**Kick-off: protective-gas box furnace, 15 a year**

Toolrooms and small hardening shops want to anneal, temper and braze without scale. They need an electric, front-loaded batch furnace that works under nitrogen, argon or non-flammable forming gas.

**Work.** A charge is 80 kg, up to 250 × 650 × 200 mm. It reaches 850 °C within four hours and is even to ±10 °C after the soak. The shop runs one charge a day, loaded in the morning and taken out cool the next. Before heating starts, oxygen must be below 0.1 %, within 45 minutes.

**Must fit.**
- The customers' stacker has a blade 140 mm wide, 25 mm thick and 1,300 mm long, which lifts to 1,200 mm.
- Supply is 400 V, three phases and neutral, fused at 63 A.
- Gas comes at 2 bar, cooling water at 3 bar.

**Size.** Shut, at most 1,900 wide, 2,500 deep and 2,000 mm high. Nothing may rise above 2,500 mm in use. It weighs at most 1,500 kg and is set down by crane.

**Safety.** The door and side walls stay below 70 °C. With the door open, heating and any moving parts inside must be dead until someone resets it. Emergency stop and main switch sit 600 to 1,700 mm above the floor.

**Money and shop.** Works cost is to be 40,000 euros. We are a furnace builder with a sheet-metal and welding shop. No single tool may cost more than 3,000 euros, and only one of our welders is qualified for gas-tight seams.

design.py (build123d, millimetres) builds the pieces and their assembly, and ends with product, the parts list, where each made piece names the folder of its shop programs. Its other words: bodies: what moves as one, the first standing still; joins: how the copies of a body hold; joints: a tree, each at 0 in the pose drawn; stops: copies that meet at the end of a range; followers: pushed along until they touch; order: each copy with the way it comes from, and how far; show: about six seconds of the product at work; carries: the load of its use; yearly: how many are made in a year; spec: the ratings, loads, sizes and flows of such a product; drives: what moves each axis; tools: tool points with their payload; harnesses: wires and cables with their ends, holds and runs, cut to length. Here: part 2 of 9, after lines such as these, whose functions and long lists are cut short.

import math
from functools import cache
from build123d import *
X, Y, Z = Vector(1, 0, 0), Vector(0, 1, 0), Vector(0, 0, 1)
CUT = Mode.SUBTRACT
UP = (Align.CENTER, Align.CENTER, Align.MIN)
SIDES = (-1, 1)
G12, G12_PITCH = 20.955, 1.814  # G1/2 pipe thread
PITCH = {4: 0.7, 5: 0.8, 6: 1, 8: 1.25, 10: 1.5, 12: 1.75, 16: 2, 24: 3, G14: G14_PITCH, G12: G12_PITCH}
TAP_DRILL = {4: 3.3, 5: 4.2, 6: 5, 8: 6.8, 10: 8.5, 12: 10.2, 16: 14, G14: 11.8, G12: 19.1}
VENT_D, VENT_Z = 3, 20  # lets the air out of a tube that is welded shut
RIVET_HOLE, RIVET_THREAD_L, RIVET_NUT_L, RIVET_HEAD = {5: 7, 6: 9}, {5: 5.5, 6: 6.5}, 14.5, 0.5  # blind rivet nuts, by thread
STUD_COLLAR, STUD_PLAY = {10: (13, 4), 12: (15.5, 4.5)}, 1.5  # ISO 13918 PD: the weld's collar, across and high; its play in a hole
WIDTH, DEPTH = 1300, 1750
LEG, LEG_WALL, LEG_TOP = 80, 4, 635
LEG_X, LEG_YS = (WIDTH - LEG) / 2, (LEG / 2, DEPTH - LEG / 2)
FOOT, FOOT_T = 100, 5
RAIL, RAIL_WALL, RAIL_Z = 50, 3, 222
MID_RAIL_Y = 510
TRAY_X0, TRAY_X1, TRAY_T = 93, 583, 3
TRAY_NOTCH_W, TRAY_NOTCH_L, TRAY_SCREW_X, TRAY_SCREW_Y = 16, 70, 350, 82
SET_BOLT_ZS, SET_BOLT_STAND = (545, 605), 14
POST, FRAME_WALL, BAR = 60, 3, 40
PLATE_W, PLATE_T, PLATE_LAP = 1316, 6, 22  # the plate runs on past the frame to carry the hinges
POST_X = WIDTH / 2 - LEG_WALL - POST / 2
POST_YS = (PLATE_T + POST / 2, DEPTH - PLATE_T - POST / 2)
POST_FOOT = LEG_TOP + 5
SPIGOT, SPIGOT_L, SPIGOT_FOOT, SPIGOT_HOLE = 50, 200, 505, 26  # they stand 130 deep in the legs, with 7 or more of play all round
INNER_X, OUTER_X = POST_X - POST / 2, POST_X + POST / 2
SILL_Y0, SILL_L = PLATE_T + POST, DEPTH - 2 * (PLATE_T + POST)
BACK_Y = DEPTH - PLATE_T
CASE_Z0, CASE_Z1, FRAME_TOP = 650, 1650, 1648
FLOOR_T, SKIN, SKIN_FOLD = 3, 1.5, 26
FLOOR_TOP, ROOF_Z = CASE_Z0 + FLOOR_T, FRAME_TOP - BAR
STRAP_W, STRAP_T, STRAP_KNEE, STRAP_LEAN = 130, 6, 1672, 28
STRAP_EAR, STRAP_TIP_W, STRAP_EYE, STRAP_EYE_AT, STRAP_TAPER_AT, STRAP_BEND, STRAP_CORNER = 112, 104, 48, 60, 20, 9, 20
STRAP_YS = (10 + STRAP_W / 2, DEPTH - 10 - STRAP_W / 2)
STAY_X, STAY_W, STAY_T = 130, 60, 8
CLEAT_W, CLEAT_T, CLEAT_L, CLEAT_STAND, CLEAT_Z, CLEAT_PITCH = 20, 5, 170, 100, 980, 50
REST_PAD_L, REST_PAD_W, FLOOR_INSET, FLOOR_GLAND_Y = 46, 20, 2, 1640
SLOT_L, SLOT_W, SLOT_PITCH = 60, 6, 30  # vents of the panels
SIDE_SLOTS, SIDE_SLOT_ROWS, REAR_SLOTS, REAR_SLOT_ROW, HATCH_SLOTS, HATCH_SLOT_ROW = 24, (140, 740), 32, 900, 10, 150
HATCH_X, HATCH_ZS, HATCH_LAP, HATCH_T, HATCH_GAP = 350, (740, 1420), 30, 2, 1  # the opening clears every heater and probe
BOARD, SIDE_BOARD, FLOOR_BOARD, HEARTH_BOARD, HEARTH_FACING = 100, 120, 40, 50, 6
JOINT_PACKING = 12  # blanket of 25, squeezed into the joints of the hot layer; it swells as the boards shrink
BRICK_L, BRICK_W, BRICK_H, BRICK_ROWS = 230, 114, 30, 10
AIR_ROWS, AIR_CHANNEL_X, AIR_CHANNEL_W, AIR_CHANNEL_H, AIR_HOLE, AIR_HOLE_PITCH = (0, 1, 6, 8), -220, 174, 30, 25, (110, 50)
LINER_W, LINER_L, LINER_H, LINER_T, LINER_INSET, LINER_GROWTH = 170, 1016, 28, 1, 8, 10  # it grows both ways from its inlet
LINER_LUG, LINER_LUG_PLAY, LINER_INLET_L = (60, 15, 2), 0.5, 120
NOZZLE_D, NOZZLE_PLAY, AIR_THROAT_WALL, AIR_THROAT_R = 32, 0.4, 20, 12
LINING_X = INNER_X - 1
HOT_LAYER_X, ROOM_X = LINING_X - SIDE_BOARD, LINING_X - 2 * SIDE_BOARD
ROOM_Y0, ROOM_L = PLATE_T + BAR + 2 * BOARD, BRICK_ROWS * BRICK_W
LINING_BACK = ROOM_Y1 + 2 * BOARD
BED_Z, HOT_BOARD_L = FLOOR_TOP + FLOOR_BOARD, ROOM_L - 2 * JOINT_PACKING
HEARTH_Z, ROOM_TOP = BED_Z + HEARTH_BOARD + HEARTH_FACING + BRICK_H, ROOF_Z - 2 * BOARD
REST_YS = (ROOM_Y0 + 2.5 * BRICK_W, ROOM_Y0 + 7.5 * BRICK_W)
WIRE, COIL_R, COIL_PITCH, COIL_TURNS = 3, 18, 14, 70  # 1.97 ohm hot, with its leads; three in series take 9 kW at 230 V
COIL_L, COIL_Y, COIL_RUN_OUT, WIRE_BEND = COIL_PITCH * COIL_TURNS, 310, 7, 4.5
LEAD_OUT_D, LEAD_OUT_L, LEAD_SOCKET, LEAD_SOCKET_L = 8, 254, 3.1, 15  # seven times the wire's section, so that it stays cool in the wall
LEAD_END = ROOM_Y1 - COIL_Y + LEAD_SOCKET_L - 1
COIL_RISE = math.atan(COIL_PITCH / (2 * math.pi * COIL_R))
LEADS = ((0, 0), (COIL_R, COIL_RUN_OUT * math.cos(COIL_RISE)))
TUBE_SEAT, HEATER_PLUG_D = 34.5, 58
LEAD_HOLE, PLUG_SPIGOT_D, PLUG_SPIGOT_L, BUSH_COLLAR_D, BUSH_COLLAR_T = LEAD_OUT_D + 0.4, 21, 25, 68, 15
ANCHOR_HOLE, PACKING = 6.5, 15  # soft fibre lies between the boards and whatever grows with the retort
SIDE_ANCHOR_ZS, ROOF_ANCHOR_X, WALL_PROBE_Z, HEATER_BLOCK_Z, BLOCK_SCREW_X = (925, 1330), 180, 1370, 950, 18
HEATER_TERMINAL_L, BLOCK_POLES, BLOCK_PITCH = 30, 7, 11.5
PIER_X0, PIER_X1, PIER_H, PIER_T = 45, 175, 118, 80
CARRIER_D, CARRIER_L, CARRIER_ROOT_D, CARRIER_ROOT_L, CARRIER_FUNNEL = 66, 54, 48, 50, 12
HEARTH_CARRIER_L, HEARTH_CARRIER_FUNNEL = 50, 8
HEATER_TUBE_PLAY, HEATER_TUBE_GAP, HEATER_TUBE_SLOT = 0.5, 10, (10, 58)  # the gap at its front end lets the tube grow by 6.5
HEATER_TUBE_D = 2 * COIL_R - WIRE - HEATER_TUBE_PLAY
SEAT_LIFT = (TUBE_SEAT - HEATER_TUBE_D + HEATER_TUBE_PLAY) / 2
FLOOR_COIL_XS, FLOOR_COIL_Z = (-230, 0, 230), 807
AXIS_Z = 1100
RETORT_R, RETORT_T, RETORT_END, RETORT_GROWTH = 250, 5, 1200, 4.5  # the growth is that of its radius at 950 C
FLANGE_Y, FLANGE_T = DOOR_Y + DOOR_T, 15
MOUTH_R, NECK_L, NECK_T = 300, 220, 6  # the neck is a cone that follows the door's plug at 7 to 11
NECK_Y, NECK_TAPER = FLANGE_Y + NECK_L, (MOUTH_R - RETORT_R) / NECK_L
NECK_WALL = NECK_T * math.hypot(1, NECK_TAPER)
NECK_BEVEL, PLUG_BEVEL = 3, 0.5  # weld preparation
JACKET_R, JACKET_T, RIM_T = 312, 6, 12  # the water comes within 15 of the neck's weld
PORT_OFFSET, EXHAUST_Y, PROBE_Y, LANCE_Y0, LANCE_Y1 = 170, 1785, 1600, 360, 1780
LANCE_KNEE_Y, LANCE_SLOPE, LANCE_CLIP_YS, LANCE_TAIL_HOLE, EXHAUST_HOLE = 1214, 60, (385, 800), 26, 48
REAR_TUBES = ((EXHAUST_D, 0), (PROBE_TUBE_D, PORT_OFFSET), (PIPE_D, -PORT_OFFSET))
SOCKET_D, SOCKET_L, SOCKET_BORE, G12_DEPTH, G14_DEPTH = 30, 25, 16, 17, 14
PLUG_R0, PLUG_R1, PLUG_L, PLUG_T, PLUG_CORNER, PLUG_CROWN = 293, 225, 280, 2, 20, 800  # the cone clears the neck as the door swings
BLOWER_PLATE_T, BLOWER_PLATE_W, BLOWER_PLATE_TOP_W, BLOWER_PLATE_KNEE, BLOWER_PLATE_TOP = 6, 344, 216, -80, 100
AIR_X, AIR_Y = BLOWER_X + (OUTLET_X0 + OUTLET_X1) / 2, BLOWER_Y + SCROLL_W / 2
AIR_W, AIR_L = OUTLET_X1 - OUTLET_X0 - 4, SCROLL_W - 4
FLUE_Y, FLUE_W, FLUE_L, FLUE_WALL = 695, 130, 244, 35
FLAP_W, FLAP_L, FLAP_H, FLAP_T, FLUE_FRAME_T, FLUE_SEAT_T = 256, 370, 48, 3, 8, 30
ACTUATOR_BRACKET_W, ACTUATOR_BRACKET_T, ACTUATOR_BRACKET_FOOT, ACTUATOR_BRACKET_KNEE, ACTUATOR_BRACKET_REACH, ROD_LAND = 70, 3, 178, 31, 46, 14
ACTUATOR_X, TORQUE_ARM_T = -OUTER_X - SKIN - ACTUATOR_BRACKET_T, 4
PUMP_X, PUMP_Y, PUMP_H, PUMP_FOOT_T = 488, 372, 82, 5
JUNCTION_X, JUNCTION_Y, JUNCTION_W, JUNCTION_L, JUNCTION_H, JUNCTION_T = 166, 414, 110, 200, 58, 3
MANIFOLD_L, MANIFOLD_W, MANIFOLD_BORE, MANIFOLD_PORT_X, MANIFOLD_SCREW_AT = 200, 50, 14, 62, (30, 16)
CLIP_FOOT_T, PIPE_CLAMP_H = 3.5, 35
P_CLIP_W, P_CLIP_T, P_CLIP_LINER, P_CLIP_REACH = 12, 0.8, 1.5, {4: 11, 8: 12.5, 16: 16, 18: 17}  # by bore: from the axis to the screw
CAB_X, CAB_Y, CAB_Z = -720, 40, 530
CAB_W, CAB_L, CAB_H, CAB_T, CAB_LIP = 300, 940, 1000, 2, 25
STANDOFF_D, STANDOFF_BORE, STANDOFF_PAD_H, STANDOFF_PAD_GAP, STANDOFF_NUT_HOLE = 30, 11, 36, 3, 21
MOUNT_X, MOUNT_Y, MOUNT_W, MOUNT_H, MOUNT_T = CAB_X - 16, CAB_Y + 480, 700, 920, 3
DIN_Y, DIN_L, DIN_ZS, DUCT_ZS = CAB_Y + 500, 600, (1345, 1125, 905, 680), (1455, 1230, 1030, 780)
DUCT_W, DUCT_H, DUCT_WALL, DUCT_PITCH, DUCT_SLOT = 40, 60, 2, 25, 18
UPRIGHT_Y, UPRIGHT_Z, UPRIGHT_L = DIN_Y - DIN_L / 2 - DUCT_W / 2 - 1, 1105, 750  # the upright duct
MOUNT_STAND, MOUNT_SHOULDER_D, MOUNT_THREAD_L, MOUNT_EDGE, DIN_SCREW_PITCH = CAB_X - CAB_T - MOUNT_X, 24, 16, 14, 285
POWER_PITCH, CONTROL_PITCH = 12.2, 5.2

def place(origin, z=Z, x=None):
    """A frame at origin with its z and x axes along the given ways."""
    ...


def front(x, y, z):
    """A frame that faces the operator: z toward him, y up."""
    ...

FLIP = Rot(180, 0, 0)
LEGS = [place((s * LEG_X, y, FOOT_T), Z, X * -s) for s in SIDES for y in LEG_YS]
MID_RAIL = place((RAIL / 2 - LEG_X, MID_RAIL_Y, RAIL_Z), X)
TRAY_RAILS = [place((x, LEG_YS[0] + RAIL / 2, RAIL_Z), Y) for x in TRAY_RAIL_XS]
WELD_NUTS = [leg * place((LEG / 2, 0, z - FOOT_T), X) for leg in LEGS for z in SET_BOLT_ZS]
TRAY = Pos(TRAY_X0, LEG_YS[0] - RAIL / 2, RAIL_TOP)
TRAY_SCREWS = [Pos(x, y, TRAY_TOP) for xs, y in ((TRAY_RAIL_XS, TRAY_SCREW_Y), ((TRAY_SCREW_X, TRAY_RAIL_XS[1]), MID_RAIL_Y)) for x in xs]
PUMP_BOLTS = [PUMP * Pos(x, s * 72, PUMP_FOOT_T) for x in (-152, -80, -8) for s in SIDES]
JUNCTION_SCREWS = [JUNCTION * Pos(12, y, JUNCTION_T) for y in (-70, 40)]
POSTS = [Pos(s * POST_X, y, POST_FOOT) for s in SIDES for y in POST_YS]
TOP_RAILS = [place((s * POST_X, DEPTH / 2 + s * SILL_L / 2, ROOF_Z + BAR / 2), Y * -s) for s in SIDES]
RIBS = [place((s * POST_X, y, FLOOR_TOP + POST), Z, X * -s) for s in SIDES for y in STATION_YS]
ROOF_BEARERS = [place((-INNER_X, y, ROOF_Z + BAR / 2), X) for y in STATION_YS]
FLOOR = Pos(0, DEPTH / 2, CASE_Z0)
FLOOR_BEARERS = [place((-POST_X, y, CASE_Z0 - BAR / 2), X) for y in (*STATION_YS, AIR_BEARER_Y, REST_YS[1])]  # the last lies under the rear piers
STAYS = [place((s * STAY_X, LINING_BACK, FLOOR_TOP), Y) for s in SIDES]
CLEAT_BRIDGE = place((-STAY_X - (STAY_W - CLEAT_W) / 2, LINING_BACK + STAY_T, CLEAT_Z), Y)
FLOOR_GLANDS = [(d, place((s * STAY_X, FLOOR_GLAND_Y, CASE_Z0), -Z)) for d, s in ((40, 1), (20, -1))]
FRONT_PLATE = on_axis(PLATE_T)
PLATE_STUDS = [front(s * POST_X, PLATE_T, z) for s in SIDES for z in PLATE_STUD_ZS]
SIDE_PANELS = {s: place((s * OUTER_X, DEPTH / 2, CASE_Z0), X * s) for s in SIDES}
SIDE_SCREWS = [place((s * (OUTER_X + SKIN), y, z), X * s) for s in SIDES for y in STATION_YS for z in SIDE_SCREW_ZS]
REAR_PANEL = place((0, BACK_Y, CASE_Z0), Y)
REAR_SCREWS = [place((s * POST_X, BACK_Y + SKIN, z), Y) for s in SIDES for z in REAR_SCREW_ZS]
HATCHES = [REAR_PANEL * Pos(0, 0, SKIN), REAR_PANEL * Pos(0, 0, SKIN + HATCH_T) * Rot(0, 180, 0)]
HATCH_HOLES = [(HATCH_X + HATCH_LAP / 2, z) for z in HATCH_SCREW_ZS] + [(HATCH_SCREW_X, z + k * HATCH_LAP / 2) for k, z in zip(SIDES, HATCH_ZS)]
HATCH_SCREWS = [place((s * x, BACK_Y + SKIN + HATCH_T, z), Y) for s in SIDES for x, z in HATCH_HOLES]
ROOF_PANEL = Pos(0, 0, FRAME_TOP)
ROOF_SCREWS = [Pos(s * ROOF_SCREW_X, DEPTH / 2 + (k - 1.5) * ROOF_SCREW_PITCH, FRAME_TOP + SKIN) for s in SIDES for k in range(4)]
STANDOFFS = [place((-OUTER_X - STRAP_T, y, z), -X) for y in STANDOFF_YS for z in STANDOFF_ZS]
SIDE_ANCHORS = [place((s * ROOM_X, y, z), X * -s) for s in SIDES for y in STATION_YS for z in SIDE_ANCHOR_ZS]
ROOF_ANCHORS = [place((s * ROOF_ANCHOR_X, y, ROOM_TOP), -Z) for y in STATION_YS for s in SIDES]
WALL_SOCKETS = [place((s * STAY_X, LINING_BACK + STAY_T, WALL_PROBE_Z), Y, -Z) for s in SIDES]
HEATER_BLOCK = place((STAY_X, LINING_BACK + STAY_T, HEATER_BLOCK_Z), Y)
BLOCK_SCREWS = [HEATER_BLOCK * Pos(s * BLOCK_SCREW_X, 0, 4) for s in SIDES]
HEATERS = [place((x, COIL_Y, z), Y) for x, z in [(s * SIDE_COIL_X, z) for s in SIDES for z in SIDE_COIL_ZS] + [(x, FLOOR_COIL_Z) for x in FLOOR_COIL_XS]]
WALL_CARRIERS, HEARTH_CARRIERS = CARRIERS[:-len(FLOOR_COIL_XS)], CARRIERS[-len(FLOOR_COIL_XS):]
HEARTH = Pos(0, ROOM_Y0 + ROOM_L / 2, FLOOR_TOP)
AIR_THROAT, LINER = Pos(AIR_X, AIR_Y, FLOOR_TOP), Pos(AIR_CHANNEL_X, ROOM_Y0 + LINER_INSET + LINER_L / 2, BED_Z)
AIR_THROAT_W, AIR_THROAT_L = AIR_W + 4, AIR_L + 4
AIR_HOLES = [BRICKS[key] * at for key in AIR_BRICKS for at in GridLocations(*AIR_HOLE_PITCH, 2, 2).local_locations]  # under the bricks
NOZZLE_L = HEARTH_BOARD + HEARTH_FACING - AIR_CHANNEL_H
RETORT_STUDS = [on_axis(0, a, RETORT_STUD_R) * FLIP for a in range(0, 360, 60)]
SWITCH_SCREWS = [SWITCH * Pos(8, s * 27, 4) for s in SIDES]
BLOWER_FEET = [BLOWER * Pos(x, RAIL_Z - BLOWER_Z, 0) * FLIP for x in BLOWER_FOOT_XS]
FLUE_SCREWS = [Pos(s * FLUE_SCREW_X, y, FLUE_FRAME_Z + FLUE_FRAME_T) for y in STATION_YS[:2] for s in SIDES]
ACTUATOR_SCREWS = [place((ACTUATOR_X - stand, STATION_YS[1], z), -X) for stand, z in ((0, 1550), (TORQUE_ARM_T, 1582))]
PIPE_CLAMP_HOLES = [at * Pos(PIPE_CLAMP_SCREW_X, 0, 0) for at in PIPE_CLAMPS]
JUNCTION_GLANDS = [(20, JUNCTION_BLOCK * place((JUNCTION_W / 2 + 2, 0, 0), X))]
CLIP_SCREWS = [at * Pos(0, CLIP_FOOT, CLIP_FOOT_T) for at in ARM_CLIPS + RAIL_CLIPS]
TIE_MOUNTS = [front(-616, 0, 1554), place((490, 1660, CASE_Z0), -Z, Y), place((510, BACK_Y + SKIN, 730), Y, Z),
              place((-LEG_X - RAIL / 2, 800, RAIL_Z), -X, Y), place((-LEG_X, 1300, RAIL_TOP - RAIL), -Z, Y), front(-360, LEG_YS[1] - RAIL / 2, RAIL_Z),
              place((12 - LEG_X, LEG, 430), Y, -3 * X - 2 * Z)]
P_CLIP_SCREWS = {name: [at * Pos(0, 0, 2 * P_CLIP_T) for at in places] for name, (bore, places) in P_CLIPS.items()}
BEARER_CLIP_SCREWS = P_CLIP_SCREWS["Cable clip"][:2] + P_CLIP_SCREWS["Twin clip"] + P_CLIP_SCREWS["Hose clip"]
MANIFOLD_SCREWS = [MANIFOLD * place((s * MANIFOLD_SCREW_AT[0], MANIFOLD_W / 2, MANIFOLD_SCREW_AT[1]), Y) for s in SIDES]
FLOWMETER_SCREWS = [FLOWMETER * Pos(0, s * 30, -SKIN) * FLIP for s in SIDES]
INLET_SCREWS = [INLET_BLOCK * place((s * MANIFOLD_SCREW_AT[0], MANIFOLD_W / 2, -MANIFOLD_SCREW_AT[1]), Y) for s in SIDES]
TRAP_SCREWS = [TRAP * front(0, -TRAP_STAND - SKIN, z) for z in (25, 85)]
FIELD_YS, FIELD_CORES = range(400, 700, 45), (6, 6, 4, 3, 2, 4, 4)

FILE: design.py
CAB_GLANDS = [(d, place((x, y, CAB_Z), -Z)) for d, x, y in [(40, -876, 100), (40, -790, 345), *[(20, -800, y) for y in FIELD_YS]]]
ROOF_GLANDS = [(20, Pos(x, y, CAB_Z + CAB_H)) for x, y in ((-800, 500), (-812, 547))]
MOUNT = place((MOUNT_X, MOUNT_Y, CAB_Z + CAB_H / 2), -X)
MOUNT_STUDS = [MOUNT * Pos(i * (MOUNT_W / 2 - MOUNT_EDGE), k * (MOUNT_H / 2 - MOUNT_EDGE), 0) for i in SIDES for k in SIDES]
DIN_RAILS = [place((MOUNT_X - MOUNT_T, DIN_Y, z), -X) for z in DIN_ZS]
DUCTS = [place((MOUNT_X - MOUNT_T, DIN_Y, z), -X) for z in DUCT_ZS]
UPRIGHT_DUCT = place((MOUNT_X - MOUNT_T, UPRIGHT_Y, UPRIGHT_Z), -X, Z)
DIN_SCREWS = [rail * Pos(k * DIN_SCREW_PITCH, 0, t) for rails, t in ((DIN_RAILS, 1), (DUCTS + [UPRIGHT_DUCT], DUCT_WALL)) for rail in rails for k in (-1, 0, 1)]
EARTH_STUDS = [*[place((STAY_X - s * 18, LINING_BACK + STAY_T, 1120), Y) for s in SIDES], Pos(-760, 880, CAB_Z + CAB_T),
               place((-965, CAB_Y + CAB_T, 605), Y), place((CAB_X - CAB_W + SKIN, 95, 820), X)]  # casing, retort, cabinet, door strap
EARTH_STUDS += [Pos(-420, BACK_Y - BAR / 2, FLOOR_TOP + BAR), front(-420, BACK_Y, 830),
                place((LEG / 2 - LEG_X, LEG_YS[1], 480), X), place((-490, LEG_YS[1], CASE_Z0), -Z)]  # straps of rear panel and stand
TIE_MOUNTS += [place((-960, CAB_Y + CAB_T, z), Y, Z) for z in (800, 1100)]
TIE_MOUNTS += [place((-525, 1660, CASE_Z0), -Z, Y), place((-545, BACK_Y + SKIN, 730), Y, Z)]


def set_in(piece, numbers, d, screws, grip):
    """Rivet nuts that lie grip under the heads of screws, shared out evenly over some copies of a piece."""
    return [(f"{piece}-{numbers[k * len(numbers) // len(screws)]}", d, at * Pos(0, 0, -grip)) for k, at in enumerate(screws)]


RIVET_NUTS = [  # copy, thread, place
    *set_in("Tray rail", (1, 2), 6, TRAY_SCREWS[:2], TRAY_T), *set_in("Mid rail", (1,), 6, TRAY_SCREWS[2:], TRAY_T),
    *set_in("Mid rail", (1,), 6, BLOWER_FEET, BLOWER_PLATE_T), *set_in("Mid rail", (1,), 5, CLIP_SCREWS[2:], CLIP_FOOT_T),
    *set_in("Pump tray", (1,), 6, PUMP_BOLTS, PUMP_FOOT_T), *set_in("Pump tray", (1,), 5, JUNCTION_SCREWS, JUNCTION_T),
    *set_in("Rear post", (1, 2), 6, REAR_SCREWS, SKIN), *set_in("Top rail", (1, 2), 6, ROOF_SCREWS, SKIN),
    *set_in("Side rib", range(1, 7), 6, SIDE_SCREWS, SKIN), *set_in("Side rib", range(1, 7), 6, SIDE_ANCHORS, INNER_X - ROOM_X),
    *set_in("Side rib", (2,), 6, ACTUATOR_SCREWS[:1], SKIN + ACTUATOR_BRACKET_T),
    *set_in("Side rib", (2,), 6, ACTUATOR_SCREWS[1:], SKIN + ACTUATOR_BRACKET_T + TORQUE_ARM_T),
    *set_in("Roof bearer", (1, 2, 3), 6, ROOF_ANCHORS, 2 * BOARD), *set_in("Roof bearer", (1, 2), 6, FLUE_SCREWS, SKIN + FLUE_FRAME_T),
    *set_in("Floor bearer", (1, 1, 2, 3, 2, 3), 5, BEARER_CLIP_SCREWS, 2 * P_CLIP_T), *set_in("Lower arm", (1,), 5, CLIP_SCREWS[:2], CLIP_FOOT_T),
    *set_in("Rear panel", (1,), 6, MANIFOLD_SCREWS + INLET_SCREWS, MANIFOLD_W), *set_in("Rear panel", (1,), 6, HATCH_SCREWS, HATCH_T),
]


def glands(d):
    """Places of the cable glands of one size, each with the thickness of its wall."""
    return [(at, t) for group, t in ((CAB_GLANDS + ROOF_GLANDS, CAB_T), (FLOOR_GLANDS, FLOOR_T), (JUNCTION_GLANDS, JUNCTION_T)) for size, at in group if size == d]


def on_rail(row, start, pitch=0, count=1):
    """Places on a DIN rail; start is measured from the rail's front end."""
    return [DIN_RAILS[row] * Pos(DIN_L / 2 - start - k * pitch, 0, 2) for k in range(count)]


def terminal_height(shoulder):
    return 0.55 * shoulder + 5.5


# Units on the rails: (width, height, depth, height of the nose, depth of the shoulders, poles, toggle), places, tags
RAIL_UNITS = {
    "Heater breaker": ((53.4, 85, 68, 45, 44, 3, True), on_rail(0, 75), "Q1"),
    "Motor breaker": ((45, 90, 76, 45, 50, 3, True), on_rail(0, 175, 50, 3), "Q2 Q3 Q4"),
    "Control breaker": ((17.8, 85, 68, 45, 44, 1, True), on_rail(0, 325, 25, 2), "F1 F2"),
    "Safety relay": ((45, 100, 115, 80, 75, 6), on_rail(0, 420), "K0"),
    "Power supply": ((40, 110, 113, 100, 60, 3), on_rail(0, 550), "G1"),
    "Current transformer": ((46, 44, 70, 30, 20, 2), on_rail(1, 25, 50, 3), "T1 T2 T3"),
    "Motor contactor": ((45, 58, 73, 34.8, 51.1, 5), on_rail(1, 181, 50, 3), "K2 K3 K4"),
    "Potential block": ((26, 48, 42, 33, 32, 4), on_rail(1, 450, 50, 2), "XP XM"),
    "Heater contactor": ((65, 114, 130, 68.4, 70, 5), on_rail(2, 88), "K1"),
    "Power relay": ((70, 100, 110, 70, 40, 2), on_rail(2, 325, 100, 3), "V1 V2 V3"),
    "Neutral bar": ((60, 44, 30, 24, 24, 6), on_rail(3, 480), "XN"),
    "Earth bar": ((60, 44, 30, 24, 24, 6), on_rail(3, 550), "XE"),
}
POWER_TERMINAL, CONTROL_TERMINAL = (12, 47.7, 42, 33.4, 31.5, 1), (5, 47.7, 42, 33.4, 31.5, 1)
POWER_STRIPS = {"X0": on_rail(3, 44, POWER_PITCH, 2), "X1": on_rail(3, 76, POWER_PITCH, 5)}
CONTROL_STRIPS = {**{f"X{k}": on_rail(3, y - DIN_Y + DIN_L / 2 - 8, CONTROL_PITCH, cores) for k, (y, cores) in enumerate(zip(FIELD_YS, FIELD_CORES), 2)},
                  "X9": on_rail(0, 470, CONTROL_PITCH, 3), "X10": on_rail(0, 370, CONTROL_PITCH, 4)}
POWER_TERMINALS, CONTROL_TERMINALS = sum(POWER_STRIPS.values(), []), sum(CONTROL_STRIPS.values(), [])
END_BRACKET_W = 6
END_BRACKETS = [strip[k] * Pos(side * ((size[0] + END_BRACKET_W) / 2 + 0.1), 0, 0)
                for size, strips in ((POWER_TERMINAL, POWER_STRIPS), (CONTROL_TERMINAL, CONTROL_STRIPS))
                for tag, strip in strips.items() for k, side in ((0, 1), (-1, -1)) if (tag, side) != ("X0", -1)]  # X0 and X1 share one


# Features that many pieces share. Each works on the BuildPart that is open.

def block(x0, x1, y0, y1, z0, z1, mode=Mode.ADD):
    with Locations((x0, y0, z0)):
        Box(x1 - x0, y1 - y0, z1 - z0, align=Align.MIN, mode=mode)


def pad(w, h, r, z0, z1, at=(0, 0), mode=Mode.ADD):
    """A rectangle with corner radius r, from z0 to z1."""
    with BuildSketch(Plane.XY.offset(z0)) as outline:
        with Locations(at):
            RectangleRounded(w, h, r) if r else Rectangle(w, h)
    extrude(outline.sketch, amount=z1 - z0, mode=mode)


def disc(d, z0, z1, at=(0, 0), mode=Mode.ADD):
    with Locations((*at, z0)):
        Cylinder(d / 2, z1 - z0, align=UP, mode=mode)


def ring(outer, inner, z0, z1, mode=Mode.ADD):
    turned([(inner / 2, z0), (outer / 2, z0), (outer / 2, z1), (inner / 2, z1)], mode)


def hexagon(flats, z0, z1):
    with BuildSketch(Plane.XY.offset(z0)) as outline:
        RegularPolygon(flats / 2, 6, major_radius=False)
    extrude(outline.sketch, amount=z1 - z0)


def rod(d, start, end, mode=Mode.ADD):
    way = Vector(end) - Vector(start)
    with Locations(place(start, way)):
        Cylinder(d / 2, way.length, align=UP, mode=mode)


def drill(d, screws, frame, depth):
    """Holes in the piece that stands at frame, from under each screw's head to depth."""
    with Locations(*[frame.inverse() * screw * Pos(0, 0, -depth) for screw in screws]):
        Cylinder(d / 2, depth, align=UP, mode=CUT)


def turned(profile, mode=Mode.ADD):
    """Revolves a list of (radius, z) about z."""
    with BuildSketch(Plane.XZ) as section:
        Polygon(*profile, align=None)
    revolve(section.sketch, axis=Axis.Z, mode=mode)


def blind_thread(d, depth, *mouths):
    """Tapped holes with their lead-in, and the tap drill's hole three pitches deeper."""
    core, floor = TAP_DRILL[d] / 2, -depth - round(3 * PITCH[d])
    with BuildSketch(Plane.XZ, mode=Mode.PRIVATE) as section:
        Polygon((0, 0), (d / 2 + 0.3, 0), (d / 2, -0.3), (d / 2, -depth), (core, -depth), (core, floor), (0, floor - 0.6 * core), align=None)
    hole = revolve(section.sketch, axis=Axis.Z, mode=Mode.PRIVATE)
    with Locations(*mouths):
        add(hole, mode=CUT)


def seat(d, z0, z1, at=(0, 0), lead_in=0.5):
    """A reamed, bored or tapped hole right through, with a lead-in at z1."""
    disc(d, min(z0, z1), max(z0, z1), at, CUT)
    with Locations(place((*at, z1), Z * (z0 - z1))):
        Cone(d / 2 + lead_in, d / 2, lead_in, align=UP, mode=CUT)


def rivet_holes(copy, frame):
    """Lightly countersunk holes for the rivet nuts of the copy that stands at frame."""
    for d, at in ((d, at) for host, d, at in RIVET_NUTS if host == copy):
        with Locations(frame.inverse() * at):
            seat(RIVET_HOLE[d], -RIVET_NUT_L, 0, lead_in=RIVET_HEAD)


def stud_end(d, tip, shoulder):
    """(radius, z) of a male thread from its chamfered tip up to the relief under its shoulder."""
    cut, relief = round(0.75 * PITCH[d], 1), math.ceil(2 * PITCH[d])
    return [(d / 2 - cut, tip), (d / 2, tip + cut), (d / 2, shoulder - relief), (d / 2 - cut, shoulder - relief), (d / 2 - cut, shoulder)]


def plate(corners, t, plane=Plane.XY, mode=Mode.ADD):
    """A flat outline of (x, y) or (x, y, corner radius), t thick."""
    with BuildSketch(plane) as outline:
        Polygon(*[c[:2] for c in corners], align=None)
        for x, y, r in (c for c in corners if len(c) == 3):
            fillet(outline.vertices().sort_by_distance((x, y, 0))[0], r)
    extrude(outline.sketch, amount=t, dir=plane.z_dir, mode=mode)


def box_tube(w, h, wall, length):
    """Cold-formed hollow section along z."""
    pad(w, h, 2 * wall, 0, length)
    pad(w - 2 * wall, h - 2 * wall, wall, 0, length, mode=CUT)


def folded(middle_line, t, r, plane, length):
    """Sheet t thick, folded along middle_line with inside radius r, from plane along its normal."""
    with BuildSketch(plane) as section:
        with BuildLine() as line:
            FilletPolyline(*middle_line, radius=r + t / 2)
        trace(line.edges(), line_width=t)
    extrude(section.sketch, amount=length, dir=plane.z_dir)


def pan(w, h, deep, t):
    """A sheet with its four edges folded up on a radius of t; the corners are relieved."""
    for span, length, way in ((w, h, Y), (h, w, X)):
        edge = span / 2 - t / 2
        plane = Plane(way * (2 * t - length / 2), x_dir=Z.cross(way), z_dir=way)
        folded([(-edge, deep), (-edge, t / 2), (edge, t / 2), (edge, deep)], t, t, plane, length - 4 * t)


def mesh_grille(d, z, depth, pitch=8, hole=6):
    """Square holes within a circle, round a blank centre."""
    count = 2 * int(d / pitch / 2) + 1
    cells = [at.position for at in GridLocations(pitch, pitch, count, count).local_locations]
    with BuildSketch(Plane.XY.offset(z)) as mesh:
        with Locations(*[p for p in cells if p.length < (d - hole) / 2 and max(abs(p.X), abs(p.Y)) > 1.5 * pitch]):
            Rectangle(hole, hole)
    extrude(mesh.sketch, amount=depth, mode=CUT)


def swept(path, d, bore=0):
    with BuildSketch(Plane(path @ 0, z_dir=path % 0)) as section:
        Circle(d / 2)
        if bore:
            Circle(bore / 2, mode=CUT)
    sweep(section.sketch, path=path)


def bent_pipe(points, d, wall, r):
    with BuildLine() as path:
        FilletPolyline(*points, radius=r)
    swept(path.wire(), d, d - 2 * wall)


def tube_length(w, h, wall, length, vent=None):
    with BuildPart() as tube:
        box_tube(w, h, wall, length)
        if vent:
            rod(VENT_D, Z * VENT_Z, Z * VENT_Z + vent * w, CUT)
    return tube.part


def sleeve(outer, inner, length):
    with BuildPart() as tube:
        ring(outer, inner, 0, length) if inner else disc(outer, 0, length)
    return tube.part


def turned_ring(outer, inner, length, edge=0.5):
    with BuildPart() as spacer:
        ring(outer, inner, 0, length)
        chamfer(spacer.edges().filter_by(GeomType.CIRCLE).group_by(Axis.Z)[-1], edge)
    return spacer.part


def flat(w, h, t, r=0):
    with BuildPart() as blank:
        pad(w, h, r, 0, t)
    return blank.part


def cut_plate(corners, t):
    with BuildPart() as blank:
        plate(corners, t)
    return blank.part


# Stand

@cache
def make_leg():
    with BuildPart() as leg:
        box_tube(LEG, LEG, LEG_WALL, LEG_TOP - FOOT_T)
        drill(13.5, WELD_NUTS[:2], LEGS[0], 10)
    return leg.part


@cache
def make_foot_plate():
    return flat(FOOT, FOOT, FOOT_T, 3)


@cache
def make_end_rail():
    return tube_length(RAIL, RAIL, RAIL_WALL, WIDTH - 2 * LEG, vent=-Y)


@cache
def make_side_rail():
    return tube_length(RAIL, RAIL, RAIL_WALL, DEPTH - 2 * LEG, vent=-Y)


def make_mid_rail():
    with BuildPart() as rail:
        box_tube(RAIL, RAIL, RAIL_WALL, 2 * LEG_X - RAIL)
        rivet_holes("Mid rail-1", MID_RAIL)
    return rail.part


@cache
def make_tray_rail():
    with BuildPart() as rail:
        box_tube(RAIL, RAIL, RAIL_WALL, MID_RAIL_Y - LEG_YS[0] - RAIL)
        rivet_holes("Tray rail-1", TRAY_RAILS[0])
    return rail.part


def make_pump_tray():
    w, h = TRAY_X1 - TRAY_X0, MID_RAIL_Y - LEG_YS[0] + RAIL
    with BuildPart() as tray:
        plate([(0, 0, 4), (w - TRAY_NOTCH_W, 0, 4), (w - TRAY_NOTCH_W, TRAY_NOTCH_L, 3), (w, TRAY_NOTCH_L, 4), (w, h, 4), (0, h, 4)], TRAY_T)
        drill(6.6, TRAY_SCREWS, TRAY, 10)
        rivet_holes("Pump tray-1", TRAY)
    return tray.part


# Casing

@cache
def make_front_post():
    return tube_length(POST, POST, FRAME_WALL, FRAME_TOP - POST_FOOT)


@cache
def make_rear_post():
    with BuildPart() as post:
        box_tube(POST, POST, FRAME_WALL, FRAME_TOP - POST_FOOT)
        rivet_holes("Rear post-1", POSTS[1])
    return post.part


@cache
def make_post_spigot():
    """The set bolts pass through its holes and bear on its far wall: they centre the casing, and the stand hangs on them when it is lifted"""
    with BuildPart() as spigot:
        box_tube(SPIGOT, SPIGOT, FRAME_WALL, SPIGOT_L)
        for z in SET_BOLT_ZS:
            rod(SPIGOT_HOLE, (0, 0, z - SPIGOT_FOOT), (SPIGOT, 0, z - SPIGOT_FOOT), CUT)
    return spigot.part


@cache
def make_rest_pad():
    return flat(REST_PAD_L, REST_PAD_W, CASE_Z0 - LEG_TOP)


@cache
def make_sill():
    return tube_length(POST, POST, FRAME_WALL, SILL_L, vent=Y)


@cache
def make_top_rail():
    with BuildPart() as rail:
        box_tube(POST, BAR, FRAME_WALL, SILL_L)
        rivet_holes("Top rail-1", TOP_RAILS[0])
    return rail.part


@cache
def make_side_rib():
    with BuildPart() as rib:
        box_tube(POST, BAR, FRAME_WALL, ROOF_Z - FLOOR_TOP - POST)
        rivet_holes("Side rib-2", RIBS[1])
        drill(STANDOFF_NUT_HOLE, STANDOFFS[2:], RIBS[1], 15)
    return rib.part


@cache
def make_cross_rail():
    return tube_length(BAR, BAR, FRAME_WALL, 2 * INNER_X, vent=Y)


@cache
def make_roof_bearer():
    with BuildPart() as bearer:
        box_tube(BAR, BAR, FRAME_WALL, 2 * INNER_X)
        rivet_holes("Roof bearer-1", ROOF_BEARERS[0])
    return bearer.part


@cache
def make_floor_bearer():
    with BuildPart() as bearer:
        box_tube(BAR, BAR, FRAME_WALL, 2 * POST_X)
        rivet_holes("Floor bearer-1", FLOOR_BEARERS[0])
        rivet_holes("Floor bearer-2", FLOOR_BEARERS[1])
    return bearer.part


def make_floor_sheet():
    with BuildPart() as floor:
        with BuildSketch():
            Rectangle(2 * (OUTER_X - FLOOR_INSET), DEPTH - 2 * (PLATE_T + FLOOR_INSET))
            with GridLocations(2 * POST_X, POST_YS[1] - POST_YS[0], 2, 2):
                Rectangle(POST + 1, POST + 1, mode=CUT)
            with Locations((AIR_X, AIR_Y - DEPTH / 2)):
                RectangleRounded(AIR_W, AIR_L, 5, mode=CUT)
        extrude(amount=FLOOR_T)
        for d, at in FLOOR_GLANDS:
            drill(d + 0.4, [at], FLOOR, 5)
    return floor.part


@cache
def make_back_stay():
    with BuildPart() as stay:
        block(-STAY_W / 2, STAY_W / 2, 0, FRAME_TOP - FLOOR_TOP - 8, 0, STAY_T)
        disc(SOCKET_BORE, 0, STAY_T, (0, WALL_PROBE_Z - FLOOR_TOP), CUT)
        drill(5, BLOCK_SCREWS, STAYS[1], 14)
        drill(5, [P_CLIP_SCREWS["Tail clip"][0], P_CLIP_SCREWS["Cable clip"][2]], STAYS[0], 14)
    return stay.part


def make_cleat_bridge():
    """Carries the three long heater feeds, well off the lining"""
    leg, face = (CLEAT_L - CLEAT_T) / 2, CLEAT_STAND - CLEAT_T / 2
    with BuildPart() as bridge:
        folded([(-leg, 0), (-leg, face), (leg, face), (leg, 0)], CLEAT_T, CLEAT_T, Plane.YZ.offset(-CLEAT_W / 2), CLEAT_W)
        drill(5, P_CLIP_SCREWS["Feed clip"], CLEAT_BRIDGE, 8)
    return bridge.part


@cache
def make_probe_socket():
    with BuildPart() as socket:  # G1/2 port
        ring(SOCKET_D, SOCKET_BORE, 0, SOCKET_L)
        chamfer(socket.edges().group_by(Axis.Z)[-1].sort_by(SortBy.RADIUS)[-1], 0.5)
        blind_thread(G12, G12_DEPTH, (0, 0, SOCKET_L))
    return socket.part


@cache
def make_lifting_strap():
    knee, lean = STRAP_KNEE - CASE_Z0, math.radians(STRAP_LEAN)
    tip = (STRAP_T / 2 - STRAP_EAR * math.sin(lean), knee + STRAP_EAR * math.cos(lean))
    ear = Plane((STRAP_T / 2, 0, knee), x_dir=Y, z_dir=(math.cos(lean), 0, math.sin(lean)))
    with BuildPart() as strap:
        folded([(STRAP_T / 2, 0), (STRAP_T / 2, knee), tip], STRAP_T, STRAP_BEND, Plane.XZ.offset(-STRAP_W / 2), STRAP_W)
        with BuildSketch(ear) as waste:
            with Locations((0, STRAP_TAPER_AT + STRAP_EAR / 2)):
                Rectangle(STRAP_W + 20, STRAP_EAR)
            Polygon((-STRAP_W / 2, STRAP_TAPER_AT), (STRAP_W / 2, STRAP_TAPER_AT), (STRAP_TIP_W / 2, STRAP_EAR), (-STRAP_TIP_W / 2, STRAP_EAR),
                    align=None, mode=CUT)
            fillet([v for v in waste.vertices() if abs(v.Y - STRAP_EAR) < 0.1], STRAP_CORNER)
            with Locations((0, STRAP_EYE_AT)):
                Circle(STRAP_EYE / 2)
        extrude(amount=STRAP_T, both=True, mode=CUT)
    return strap.part


def make_cabinet_strap():
    """The front left lifting strap, which also carries the cabinet."""
    with BuildPart() as strap:
        add(make_lifting_strap())
        drill(STANDOFF_BORE, STANDOFFS[:2], place((-OUTER_X, STRAP_YS[0], CASE_Z0), Z, -X), 10)
    return strap.part


@cache
def make_standoff_pad():
    with BuildPart() as boss:
        pad(STANDOFF_D, STANDOFF_PAD_H, 3, 0, STRAP_T)
        Hole(STANDOFF_BORE / 2)
    return boss.part


def make_front_plate():
    with BuildPart() as face:
        pad(PLATE_W + PLATE_LAP, CASE_Z1 - CASE_Z0, 4, 0, PLATE_T, (PLATE_LAP / 2, (CASE_Z0 + CASE_Z1) / 2 - AXIS_Z))
        Hole(JACKET_R)
        drill(STUD_COLLAR[12][0] + STUD_PLAY, [at * FLIP for at in PLATE_STUDS], FRONT_PLATE, 10)
        drill(STUD_COLLAR[10][0] + STUD_PLAY, [at * FLIP for at in RETORT_STUDS], FRONT_PLATE, 10)
        drill(5, SWITCH_SCREWS, FRONT_PLATE, 12)
        drill(6, PIPE_CLAMP_HOLES, FRONT_PLATE, 10)
    return face.part


def wall_panel(length):
    """A casing panel whose top and bottom edges fold over the frame; z points outward."""
    top = FRAME_TOP - CASE_Z0 + SKIN / 2
    folded([(-SKIN / 2, -SKIN_FOLD), (-SKIN / 2, SKIN / 2), (top, SKIN / 2), (top, -SKIN_FOLD)], SKIN, SKIN, Plane.YZ.offset(-length / 2), length)


def vent_slots(count, heights, x=0, t=SKIN):
    """Rows of slots that let air rise between the lining and the panel."""
    with BuildSketch() as slots:
        with Locations(*[(x, h) for h in heights]):
            with GridLocations(SLOT_PITCH, 1, count, 1):
                SlotOverall(SLOT_L, SLOT_W, rotation=90)
    extrude(slots.sketch, amount=t, mode=CUT)

@cache
def make_right_panel():
    with BuildPart() as panel:
        wall_panel(STRAP_YS[1] - STRAP_YS[0] - STRAP_W - 4)
        vent_slots(SIDE_SLOTS, SIDE_SLOT_ROWS)
        drill(7, SIDE_SCREWS[9:], SIDE_PANELS[1], 5)
    return panel.part


def make_left_panel():
    with BuildPart() as panel:
        mirror(make_right_panel(), Plane.YZ)
        for at in STANDOFFS[2:]:
            pad(STANDOFF_D + 2 * STANDOFF_PAD_GAP, STANDOFF_PAD_H + 2 * STANDOFF_PAD_GAP, 3, 0, SKIN, tuple((SIDE_PANELS[-1].inverse() * at).position)[:2], CUT)
        drill(7, ACTUATOR_SCREWS, SIDE_PANELS[-1], 12)
    return panel.part


def make_rear_panel():
    """Stays on the casing, with the gas inlet on one side of its opening and exhaust and vacuum on the other"""
    with BuildPart() as panel:
        wall_panel(2 * INNER_X - 4)
        block(2 - OUTER_X, OUTER_X - 2, 3, FRAME_TOP - CASE_Z0 - 3, 0, SKIN)
        pad(2 * HATCH_X, HATCH_ZS[1] - HATCH_ZS[0], 10, 0, SKIN, (0, sum(HATCH_ZS) / 2 - CASE_Z0), CUT)
        vent_slots(REAR_SLOTS, [REAR_SLOT_ROW])
        drill(7, REAR_SCREWS, REAR_PANEL, 5)
        drill(5.5, FLOWMETER_SCREWS + TRAP_SCREWS, REAR_PANEL, 5)
        rivet_holes("Rear panel-1", REAR_PANEL)
    return panel.part


@cache
def make_terminal_cover():
    """Two cover heaters and probes. They part at the retort's tubes, and slide down behind the hoses: no line is opened"""
    w = HATCH_X + HATCH_LAP - HATCH_GAP
    middle = HATCH_GAP + w / 2
    with BuildPart() as cover:
        pad(w, HATCH_ZS[1] - HATCH_ZS[0] + 2 * HATCH_LAP, 4, 0, HATCH_T, (middle, sum(HATCH_ZS) / 2 - CASE_Z0))
        disc(EXHAUST_HOLE, 0, HATCH_T, (0, AXIS_Z - CASE_Z0), CUT)
        disc(LANCE_TAIL_HOLE, 0, HATCH_T, (0, AXIS_Z - PORT_OFFSET - CASE_Z0), CUT)
        vent_slots(HATCH_SLOTS, [HATCH_SLOT_ROW], middle, HATCH_T)
        drill(7, HATCH_SCREWS[:len(HATCH_HOLES)], HATCHES[0], 5)
    return cover.part


def make_roof_panel():
    y0, y1 = PLATE_T + 1, BACK_Y - SKIN_FOLD - 1
    with BuildPart() as panel:
        with BuildSketch():
            with Locations((0, (y0 + y1) / 2)):
                Rectangle(2 * OUTER_X - 2, y1 - y0)
            with Locations(*[(s * OUTER_X, DEPTH / 2) for s in SIDES]):
                Rectangle(2 * SKIN_FOLD + 2, STRAP_YS[1] - STRAP_YS[0] - STRAP_W, mode=CUT)
            with Locations((0, FLUE_Y)):
                Rectangle(FLUE_W + 2 * FLUE_WALL + 1, FLUE_L + 2 * FLUE_WALL + 1, mode=CUT)
        extrude(amount=SKIN)
        drill(7, ROOF_SCREWS + FLUE_SCREWS, ROOF_PANEL, 12)
    return panel.part


# Lining and heaters

def air_throat_outline(wall, mode=Mode.ADD, at=(0, 0)):
    pad(AIR_THROAT_W + 2 * wall, AIR_THROAT_L + 2 * wall, AIR_THROAT_R + wall, 0, FLOOR_BOARD, at, mode)


def make_floor_board():
    """Runs on under the hot layer of all four walls."""
    with BuildPart() as board:
        pad(2 * HOT_LAYER_X, ROOM_L + 2 * BOARD, 0, 0, FLOOR_BOARD)
        air_throat_outline(AIR_THROAT_WALL + 0.2, CUT, (AIR_X, AIR_Y - HEARTH.position.Y))
    return board.part


def make_air_throat():
    """Hard board that lines the opening over the blower."""
    with BuildPart() as throat:
        air_throat_outline(AIR_THROAT_WALL)
        air_throat_outline(0, CUT)
    return throat.part


def make_air_liner():
    """Leads the cooling air along the hearth, and keeps it off the microporous boards."""
    with BuildPart() as liner:
        pan(LINER_W, LINER_L, LINER_H, LINER_T)
        pad(AIR_W, LINER_INLET_L, AIR_THROAT_R, 0, LINER_T, tuple((LINER.inverse() * AIR_THROAT).position)[:2], CUT)
    return liner.part


@cache
def make_liner_lug():
    return flat(*LINER_LUG)


def make_liner_lid():
    """Its slots stay under the nozzles as it grows."""
    slots = [at.position - LINER.position + Y * math.copysign(LINER_GROWTH / 2, AIR_Y - at.position.Y) for at in AIR_HOLES]
    with BuildPart() as lid:
        with BuildSketch():
            RectangleRounded(LINER_W, LINER_L, 2)
            with Locations(*[(p.X, p.Y) for p in slots]):
                SlotCenterToCenter(LINER_GROWTH, AIR_HOLE, rotation=90, mode=CUT)
        extrude(amount=LINER_T)
    return lid.part


@cache
def make_air_nozzle():
    return sleeve(NOZZLE_D, AIR_HOLE, NOZZLE_L)


def hearth_layer(t):
    pad(2 * ROOM_X, ROOM_L, 0, 0, t)
    with Locations(*[tuple((HEARTH.inverse() * at).position)[:2] for at in AIR_HOLES]):
        Hole((NOZZLE_D + NOZZLE_PLAY) / 2)


def make_hearth_board():
    """Bridges the air liner, so that no hot face looks into the blower."""
    with BuildPart() as board:
        hearth_layer(HEARTH_BOARD)
        pad(AIR_CHANNEL_W, ROOM_L, 0, 0, AIR_CHANNEL_H, (AIR_CHANNEL_X, 0), CUT)
    return board.part


def make_hearth_facing():
    """Hard board that takes the bricks' cement; the microporous boards under it are laid dry."""
    with BuildPart() as facing:
        hearth_layer(HEARTH_FACING)
    return facing.part


@cache
def make_hearth_brick():
    return flat(BRICK_L, BRICK_W, BRICK_H)


@cache
def make_air_brick():
    with BuildPart() as brick:
        add(make_hearth_brick())
        with GridLocations(*AIR_HOLE_PITCH, 2, 2):
            Hole(AIR_HOLE / 2)
    return brick.part


# The hot layer is a box within the outer layer: each of its joints ends on a whole board, 100 or more from the next joint.

def side_board(length, z0, z1):
    with BuildPart() as board:
        block(-length / 2, length / 2, z0 - FLOOR_TOP, z1 - FLOOR_TOP, 0, SIDE_BOARD)
        drill(ANCHOR_HOLE, SIDE_ANCHORS[6:], HEARTH * place(X * ROOM_X, X), 260)
    return board.part


@cache
def make_side_board():
    return side_board(HOT_BOARD_L, BED_Z, ROOM_TOP - JOINT_PACKING)


@cache
def make_outer_side_board():
    return side_board(ROOM_L + 2 * BOARD, FLOOR_TOP, ROOM_TOP + BOARD)


def roof_board(half, length):
    with BuildPart() as board:
        pad(2 * half, length, 0, 0, BOARD)
        pad(FLUE_W, FLUE_L, 20, 0, BOARD, (0, FLUE_Y - HEARTH.position.Y), CUT)
        drill(ANCHOR_HOLE, ROOF_ANCHORS, HEARTH * Pos(0, 0, ROOM_TOP - FLOOR_TOP), 215)
    return board.part


def make_roof_board():
    return roof_board(HOT_LAYER_X, HOT_BOARD_L)


def make_outer_roof_board():
    return roof_board(LINING_X, ROOM_L + 2 * BOARD)


HOT_END = (-HOT_LAYER_X, HOT_LAYER_X, BED_Z - AXIS_Z, ROOM_TOP + BOARD - AXIS_Z)
OUTER_END = (-LINING_X, LINING_X, FLOOR_TOP - AXIS_Z, ROOF_Z - AXIS_Z)


@cache
def make_end_packing():
    with BuildPart() as strip:
        block(*HOT_END, 0, JOINT_PACKING)
        block(-ROOM_X, ROOM_X, BED_Z - AXIS_Z, ROOM_TOP - AXIS_Z, 0, JOINT_PACKING, CUT)
    return strip.part


@cache
def make_roof_packing():
    return flat(SIDE_BOARD, HOT_BOARD_L, JOINT_PACKING)


def make_front_board():
    with BuildPart() as board:
        block(*OUTER_END, 0, BOARD)
        Hole(MOUTH_R)
    return board.part


def make_carrier_board():
    """The inner front board, into which the carriers of the wall heaters are let."""
    with BuildPart() as board:
        block(*HOT_END, 0, BOARD)
        Hole(RETORT_R + RETORT_T + PACKING)
        drill(CARRIER_ROOT_D, WALL_CARRIERS, place((0, ROOM_Y0 - BOARD, AXIS_Z), Y), CARRIER_ROOT_L)
    return board.part


def rear_board(outline):
    with BuildPart() as board:
        block(*outline, 0, BOARD)
        for d, places in ((HEATER_PLUG_D, HEATERS), (SOCKET_BORE, WALL_SOCKETS)):
            with Locations(*[(at.position.X, at.position.Z - AXIS_Z) for at in places]):
                Hole(d / 2)
        for d, rise in REAR_TUBES:
            disc(d + 2 * PACKING, 0, BOARD, (0, rise), CUT)
    return board.part


def make_rear_board():
    return rear_board(HOT_END)


def make_outer_rear_board():
    return rear_board(OUTER_END)


def lining_anchor(length):
    with BuildPart() as anchor:
        disc(6, -length, 0)
        disc(36, 0, 2)
        hexagon(10, 2, 7)
    return anchor.part


@cache
def make_wall_anchor():
    return lining_anchor(260)


@cache
def make_roof_anchor():
    return lining_anchor(220)


HOT_RETORT_R = RETORT_R + RETORT_T + RETORT_GROWTH
RETORT_RISE = math.sqrt(HOT_RETORT_R**2 - PIER_X0**2) - math.sqrt((RETORT_R + RETORT_T)**2 - PIER_X0**2)


def retort_pier(y):
    """Its saddle fits the hot retort. Cold, the retort lies on the rear pair only; as it grows, its axis tilts by a quarter
    of a degree about the collar, which the front plate yields to, and it comes to lie on all four."""
    with BuildPart() as pier:
        with BuildSketch():
            Polygon((PIER_X0, 0), (PIER_X1, 0), (PIER_X1, PIER_H), (PIER_X0, PIER_H), align=None)
            with Locations((0, AXIS_Z - HEARTH_Z + RETORT_RISE * y / REST_YS[1])):
                Circle(HOT_RETORT_R, mode=CUT)
        extrude(amount=PIER_T / 2, both=True)
    return pier.part


@cache
def make_front_pier():
    return retort_pier(REST_YS[0])


@cache
def make_retort_pier():
    return retort_pier(REST_YS[1])


def tube_seat(length, funnel):
    """Takes the bare front end of a heater's tube; the funnel finds it as it is pushed in from the rear."""
    turned([(0, 0), (TUBE_SEAT / 2, 0), (TUBE_SEAT / 2, length - funnel), (TUBE_SEAT / 2 + funnel, length), (0, length)], CUT)


@cache
def make_wall_carrier():
    with BuildPart() as carrier:
        disc(CARRIER_ROOT_D - 0.2, 1 - CARRIER_ROOT_L, 0)
        chamfer(carrier.edges().group_by(Axis.Z)[0], 2)
        disc(CARRIER_D, 0, CARRIER_L)
        tube_seat(CARRIER_L, CARRIER_FUNNEL)
    return carrier.part


@cache
def make_hearth_carrier():
    with BuildPart() as carrier:
        block(-CARRIER_D / 2, CARRIER_D / 2, HEARTH_Z - FLOOR_COIL_Z - SEAT_LIFT, 0, 0, HEARTH_CARRIER_L)
        tube_seat(HEARTH_CARRIER_L, HEARTH_CARRIER_FUNNEL)
    return carrier.part


COIL_ENDS = (Vector(COIL_R, 0, 0), Vector(COIL_R, 0, COIL_L))
COIL_TANGENT = Vector(0, math.cos(COIL_RISE), math.sin(COIL_RISE))
RETURN_LEAD = [(*LEADS[0], LEAD_END), (*LEADS[0], -COIL_R), COIL_ENDS[0] - COIL_TANGENT * COIL_RUN_OUT, COIL_ENDS[0]]
REAR_LEAD = [COIL_ENDS[1], COIL_ENDS[1] + COIL_TANGENT * COIL_RUN_OUT, (*LEADS[1], LEAD_END)]


@cache
def make_heater_coil():
    """The front end of the wire returns through the support tube, so both leads leave at the rear."""
    with BuildPart() as coil:
        with BuildLine() as path:
            FilletPolyline(*RETURN_LEAD, radius=WIRE_BEND)
            for turn in range(COIL_TURNS):
                Helix(COIL_PITCH, COIL_PITCH, COIL_R, center=(0, 0, turn * COIL_PITCH))
            FilletPolyline(*REAR_LEAD, radius=WIRE_BEND)
        swept(path.wire(), WIRE)
    return coil.part


@cache
def make_lead_out():
    """Takes the current through the wall; the coil's end is welded into its socket."""
    socket = LEAD_SOCKET / 2
    with BuildPart() as lead:
        disc(LEAD_OUT_D, 0, LEAD_OUT_L)
        turned([(0, 0), (socket, 0), (socket, LEAD_SOCKET_L), (0, LEAD_SOCKET_L + 0.6 * socket)], CUT)
    return lead.part


@cache
def make_heater_tube():
    """Lies at its two ends, and the coil hangs free on it; the return lead enters by the slot."""
    with BuildPart() as tube:
        ring(HEATER_TUBE_D, PLUG_SPIGOT_D + 1, 0, ROOM_L - HEATER_TUBE_GAP)
        with PolarLocations(COIL_R - WIRE, 1, -math.degrees(math.atan2(COIL_RUN_OUT, COIL_R))):
            Box(COIL_R, *HEATER_TUBE_SLOT, align=UP, mode=CUT)
    return tube.part


@cache
def make_heater_plug():
    """Fills the inner rear board, and carries the end of the support tube on its spigot."""
    with BuildPart() as plug:
        disc(HEATER_PLUG_D - 0.2, 0, BOARD)
        chamfer(plug.edges().group_by(Axis.Z)[0], 2)
        disc(PLUG_SPIGOT_D, -PLUG_SPIGOT_L, 0)
        chamfer(plug.edges().group_by(Axis.Z)[0], 2)
        with Locations(*LEADS):
            Hole(LEAD_HOLE / 2)
    return plug.part


@cache
def make_terminal_bush():
    """Leads both wires through the outer rear board; its collar lies on the board."""
    with BuildPart() as bush:
        disc(HEATER_PLUG_D - 0.2, -BOARD, 0)
        disc(BUSH_COLLAR_D, 0, BUSH_COLLAR_T)
        ends = bush.edges().group_by(Axis.Z)
        chamfer(ends[0] + ends[-1], 2)
        with Locations(*LEADS):
            Hole(LEAD_HOLE / 2)
    return bush.part


@cache
def tube_packing(d):
    """Half of the soft sleeve that closes the rear wall round a tube of the retort."""
    with BuildPart() as shell:
        ring(d + 2 * PACKING, d, 0, BOARD)
        split(bisect_by=Plane.YZ)
    return shell.part


def neck_r(y):
    """The inside radius of the retort's neck."""
    return RETORT_R + (NECK_Y - y) * NECK_TAPER


def make_neck_packing():
    """Wraps the neck from the heating room to the front plate."""
    shell, front_end = RETORT_R + NECK_WALL, ROOM_Y0 - PLATE_T
    inner, outer = RETORT_R + RETORT_T + PACKING - 0.1, MOUTH_R - 0.1
    with BuildPart() as packing:
        turned([(shell, 0), (inner, 0), (inner, BOARD), (outer, BOARD), (outer, front_end), (neck_r(PLATE_T) + NECK_WALL, front_end), (shell, ROOM_Y0 - NECK_Y)])
    return packing.part


@cache
def make_heater_terminal():
    with BuildPart() as terminal:
        block(-6, 6, -7, 10, 0, HEATER_TERMINAL_L)
        disc(LEAD_OUT_D, 0, HEATER_TERMINAL_L / 2, mode=CUT)
        disc(7, HEATER_TERMINAL_L / 2, HEATER_TERMINAL_L, mode=CUT)  # takes the cable's ferrule
        for z in (7, 23):
            rod(8, (0, 10, z), (0, 15, z))  # clamping screws
    return terminal.part


def make_heater_block():
    with BuildPart() as terminals:
        pad(BLOCK_POLES * BLOCK_PITCH + 4, 50, 3, 0, 26)
        with Locations((0, 0, 16)):
            with GridLocations(BLOCK_PITCH, 50, BLOCK_POLES, 2):
                Box(8, 28, 8, mode=CUT)
        drill(5.5, BLOCK_SCREWS, HEATER_BLOCK, 4)
        drill(11, [at * FLIP for at in BLOCK_SCREWS], HEATER_BLOCK, 22)
    return terminals.part


# Retort

def make_retort_shell():
    return sleeve(2 * (RETORT_R + RETORT_T), 2 * RETORT_R, RETORT_END - NECK_Y)


FLANGE_BORE_R, CONE_L = neck_r(FLANGE_Y + FLANGE_T), NECK_L - FLANGE_T


def weld_bevel(r, z, width, end):
    """What is turned off the outer edge of an upper (1) or lower (-1) rim, at 45 degrees."""
    return [(r - 2 * width, z + end * width), (r + width, z + end * width), (r + width, z - 2 * end * width)]


NECK_BEVELS = [weld_bevel(RETORT_R + NECK_WALL, 0, NECK_BEVEL, -1), weld_bevel(FLANGE_BORE_R + NECK_WALL, CONE_L, NECK_BEVEL, 1)]
PLUG_RIM_BEVEL = weld_bevel(PLUG_R0, PLUG_L, PLUG_BEVEL, 1)
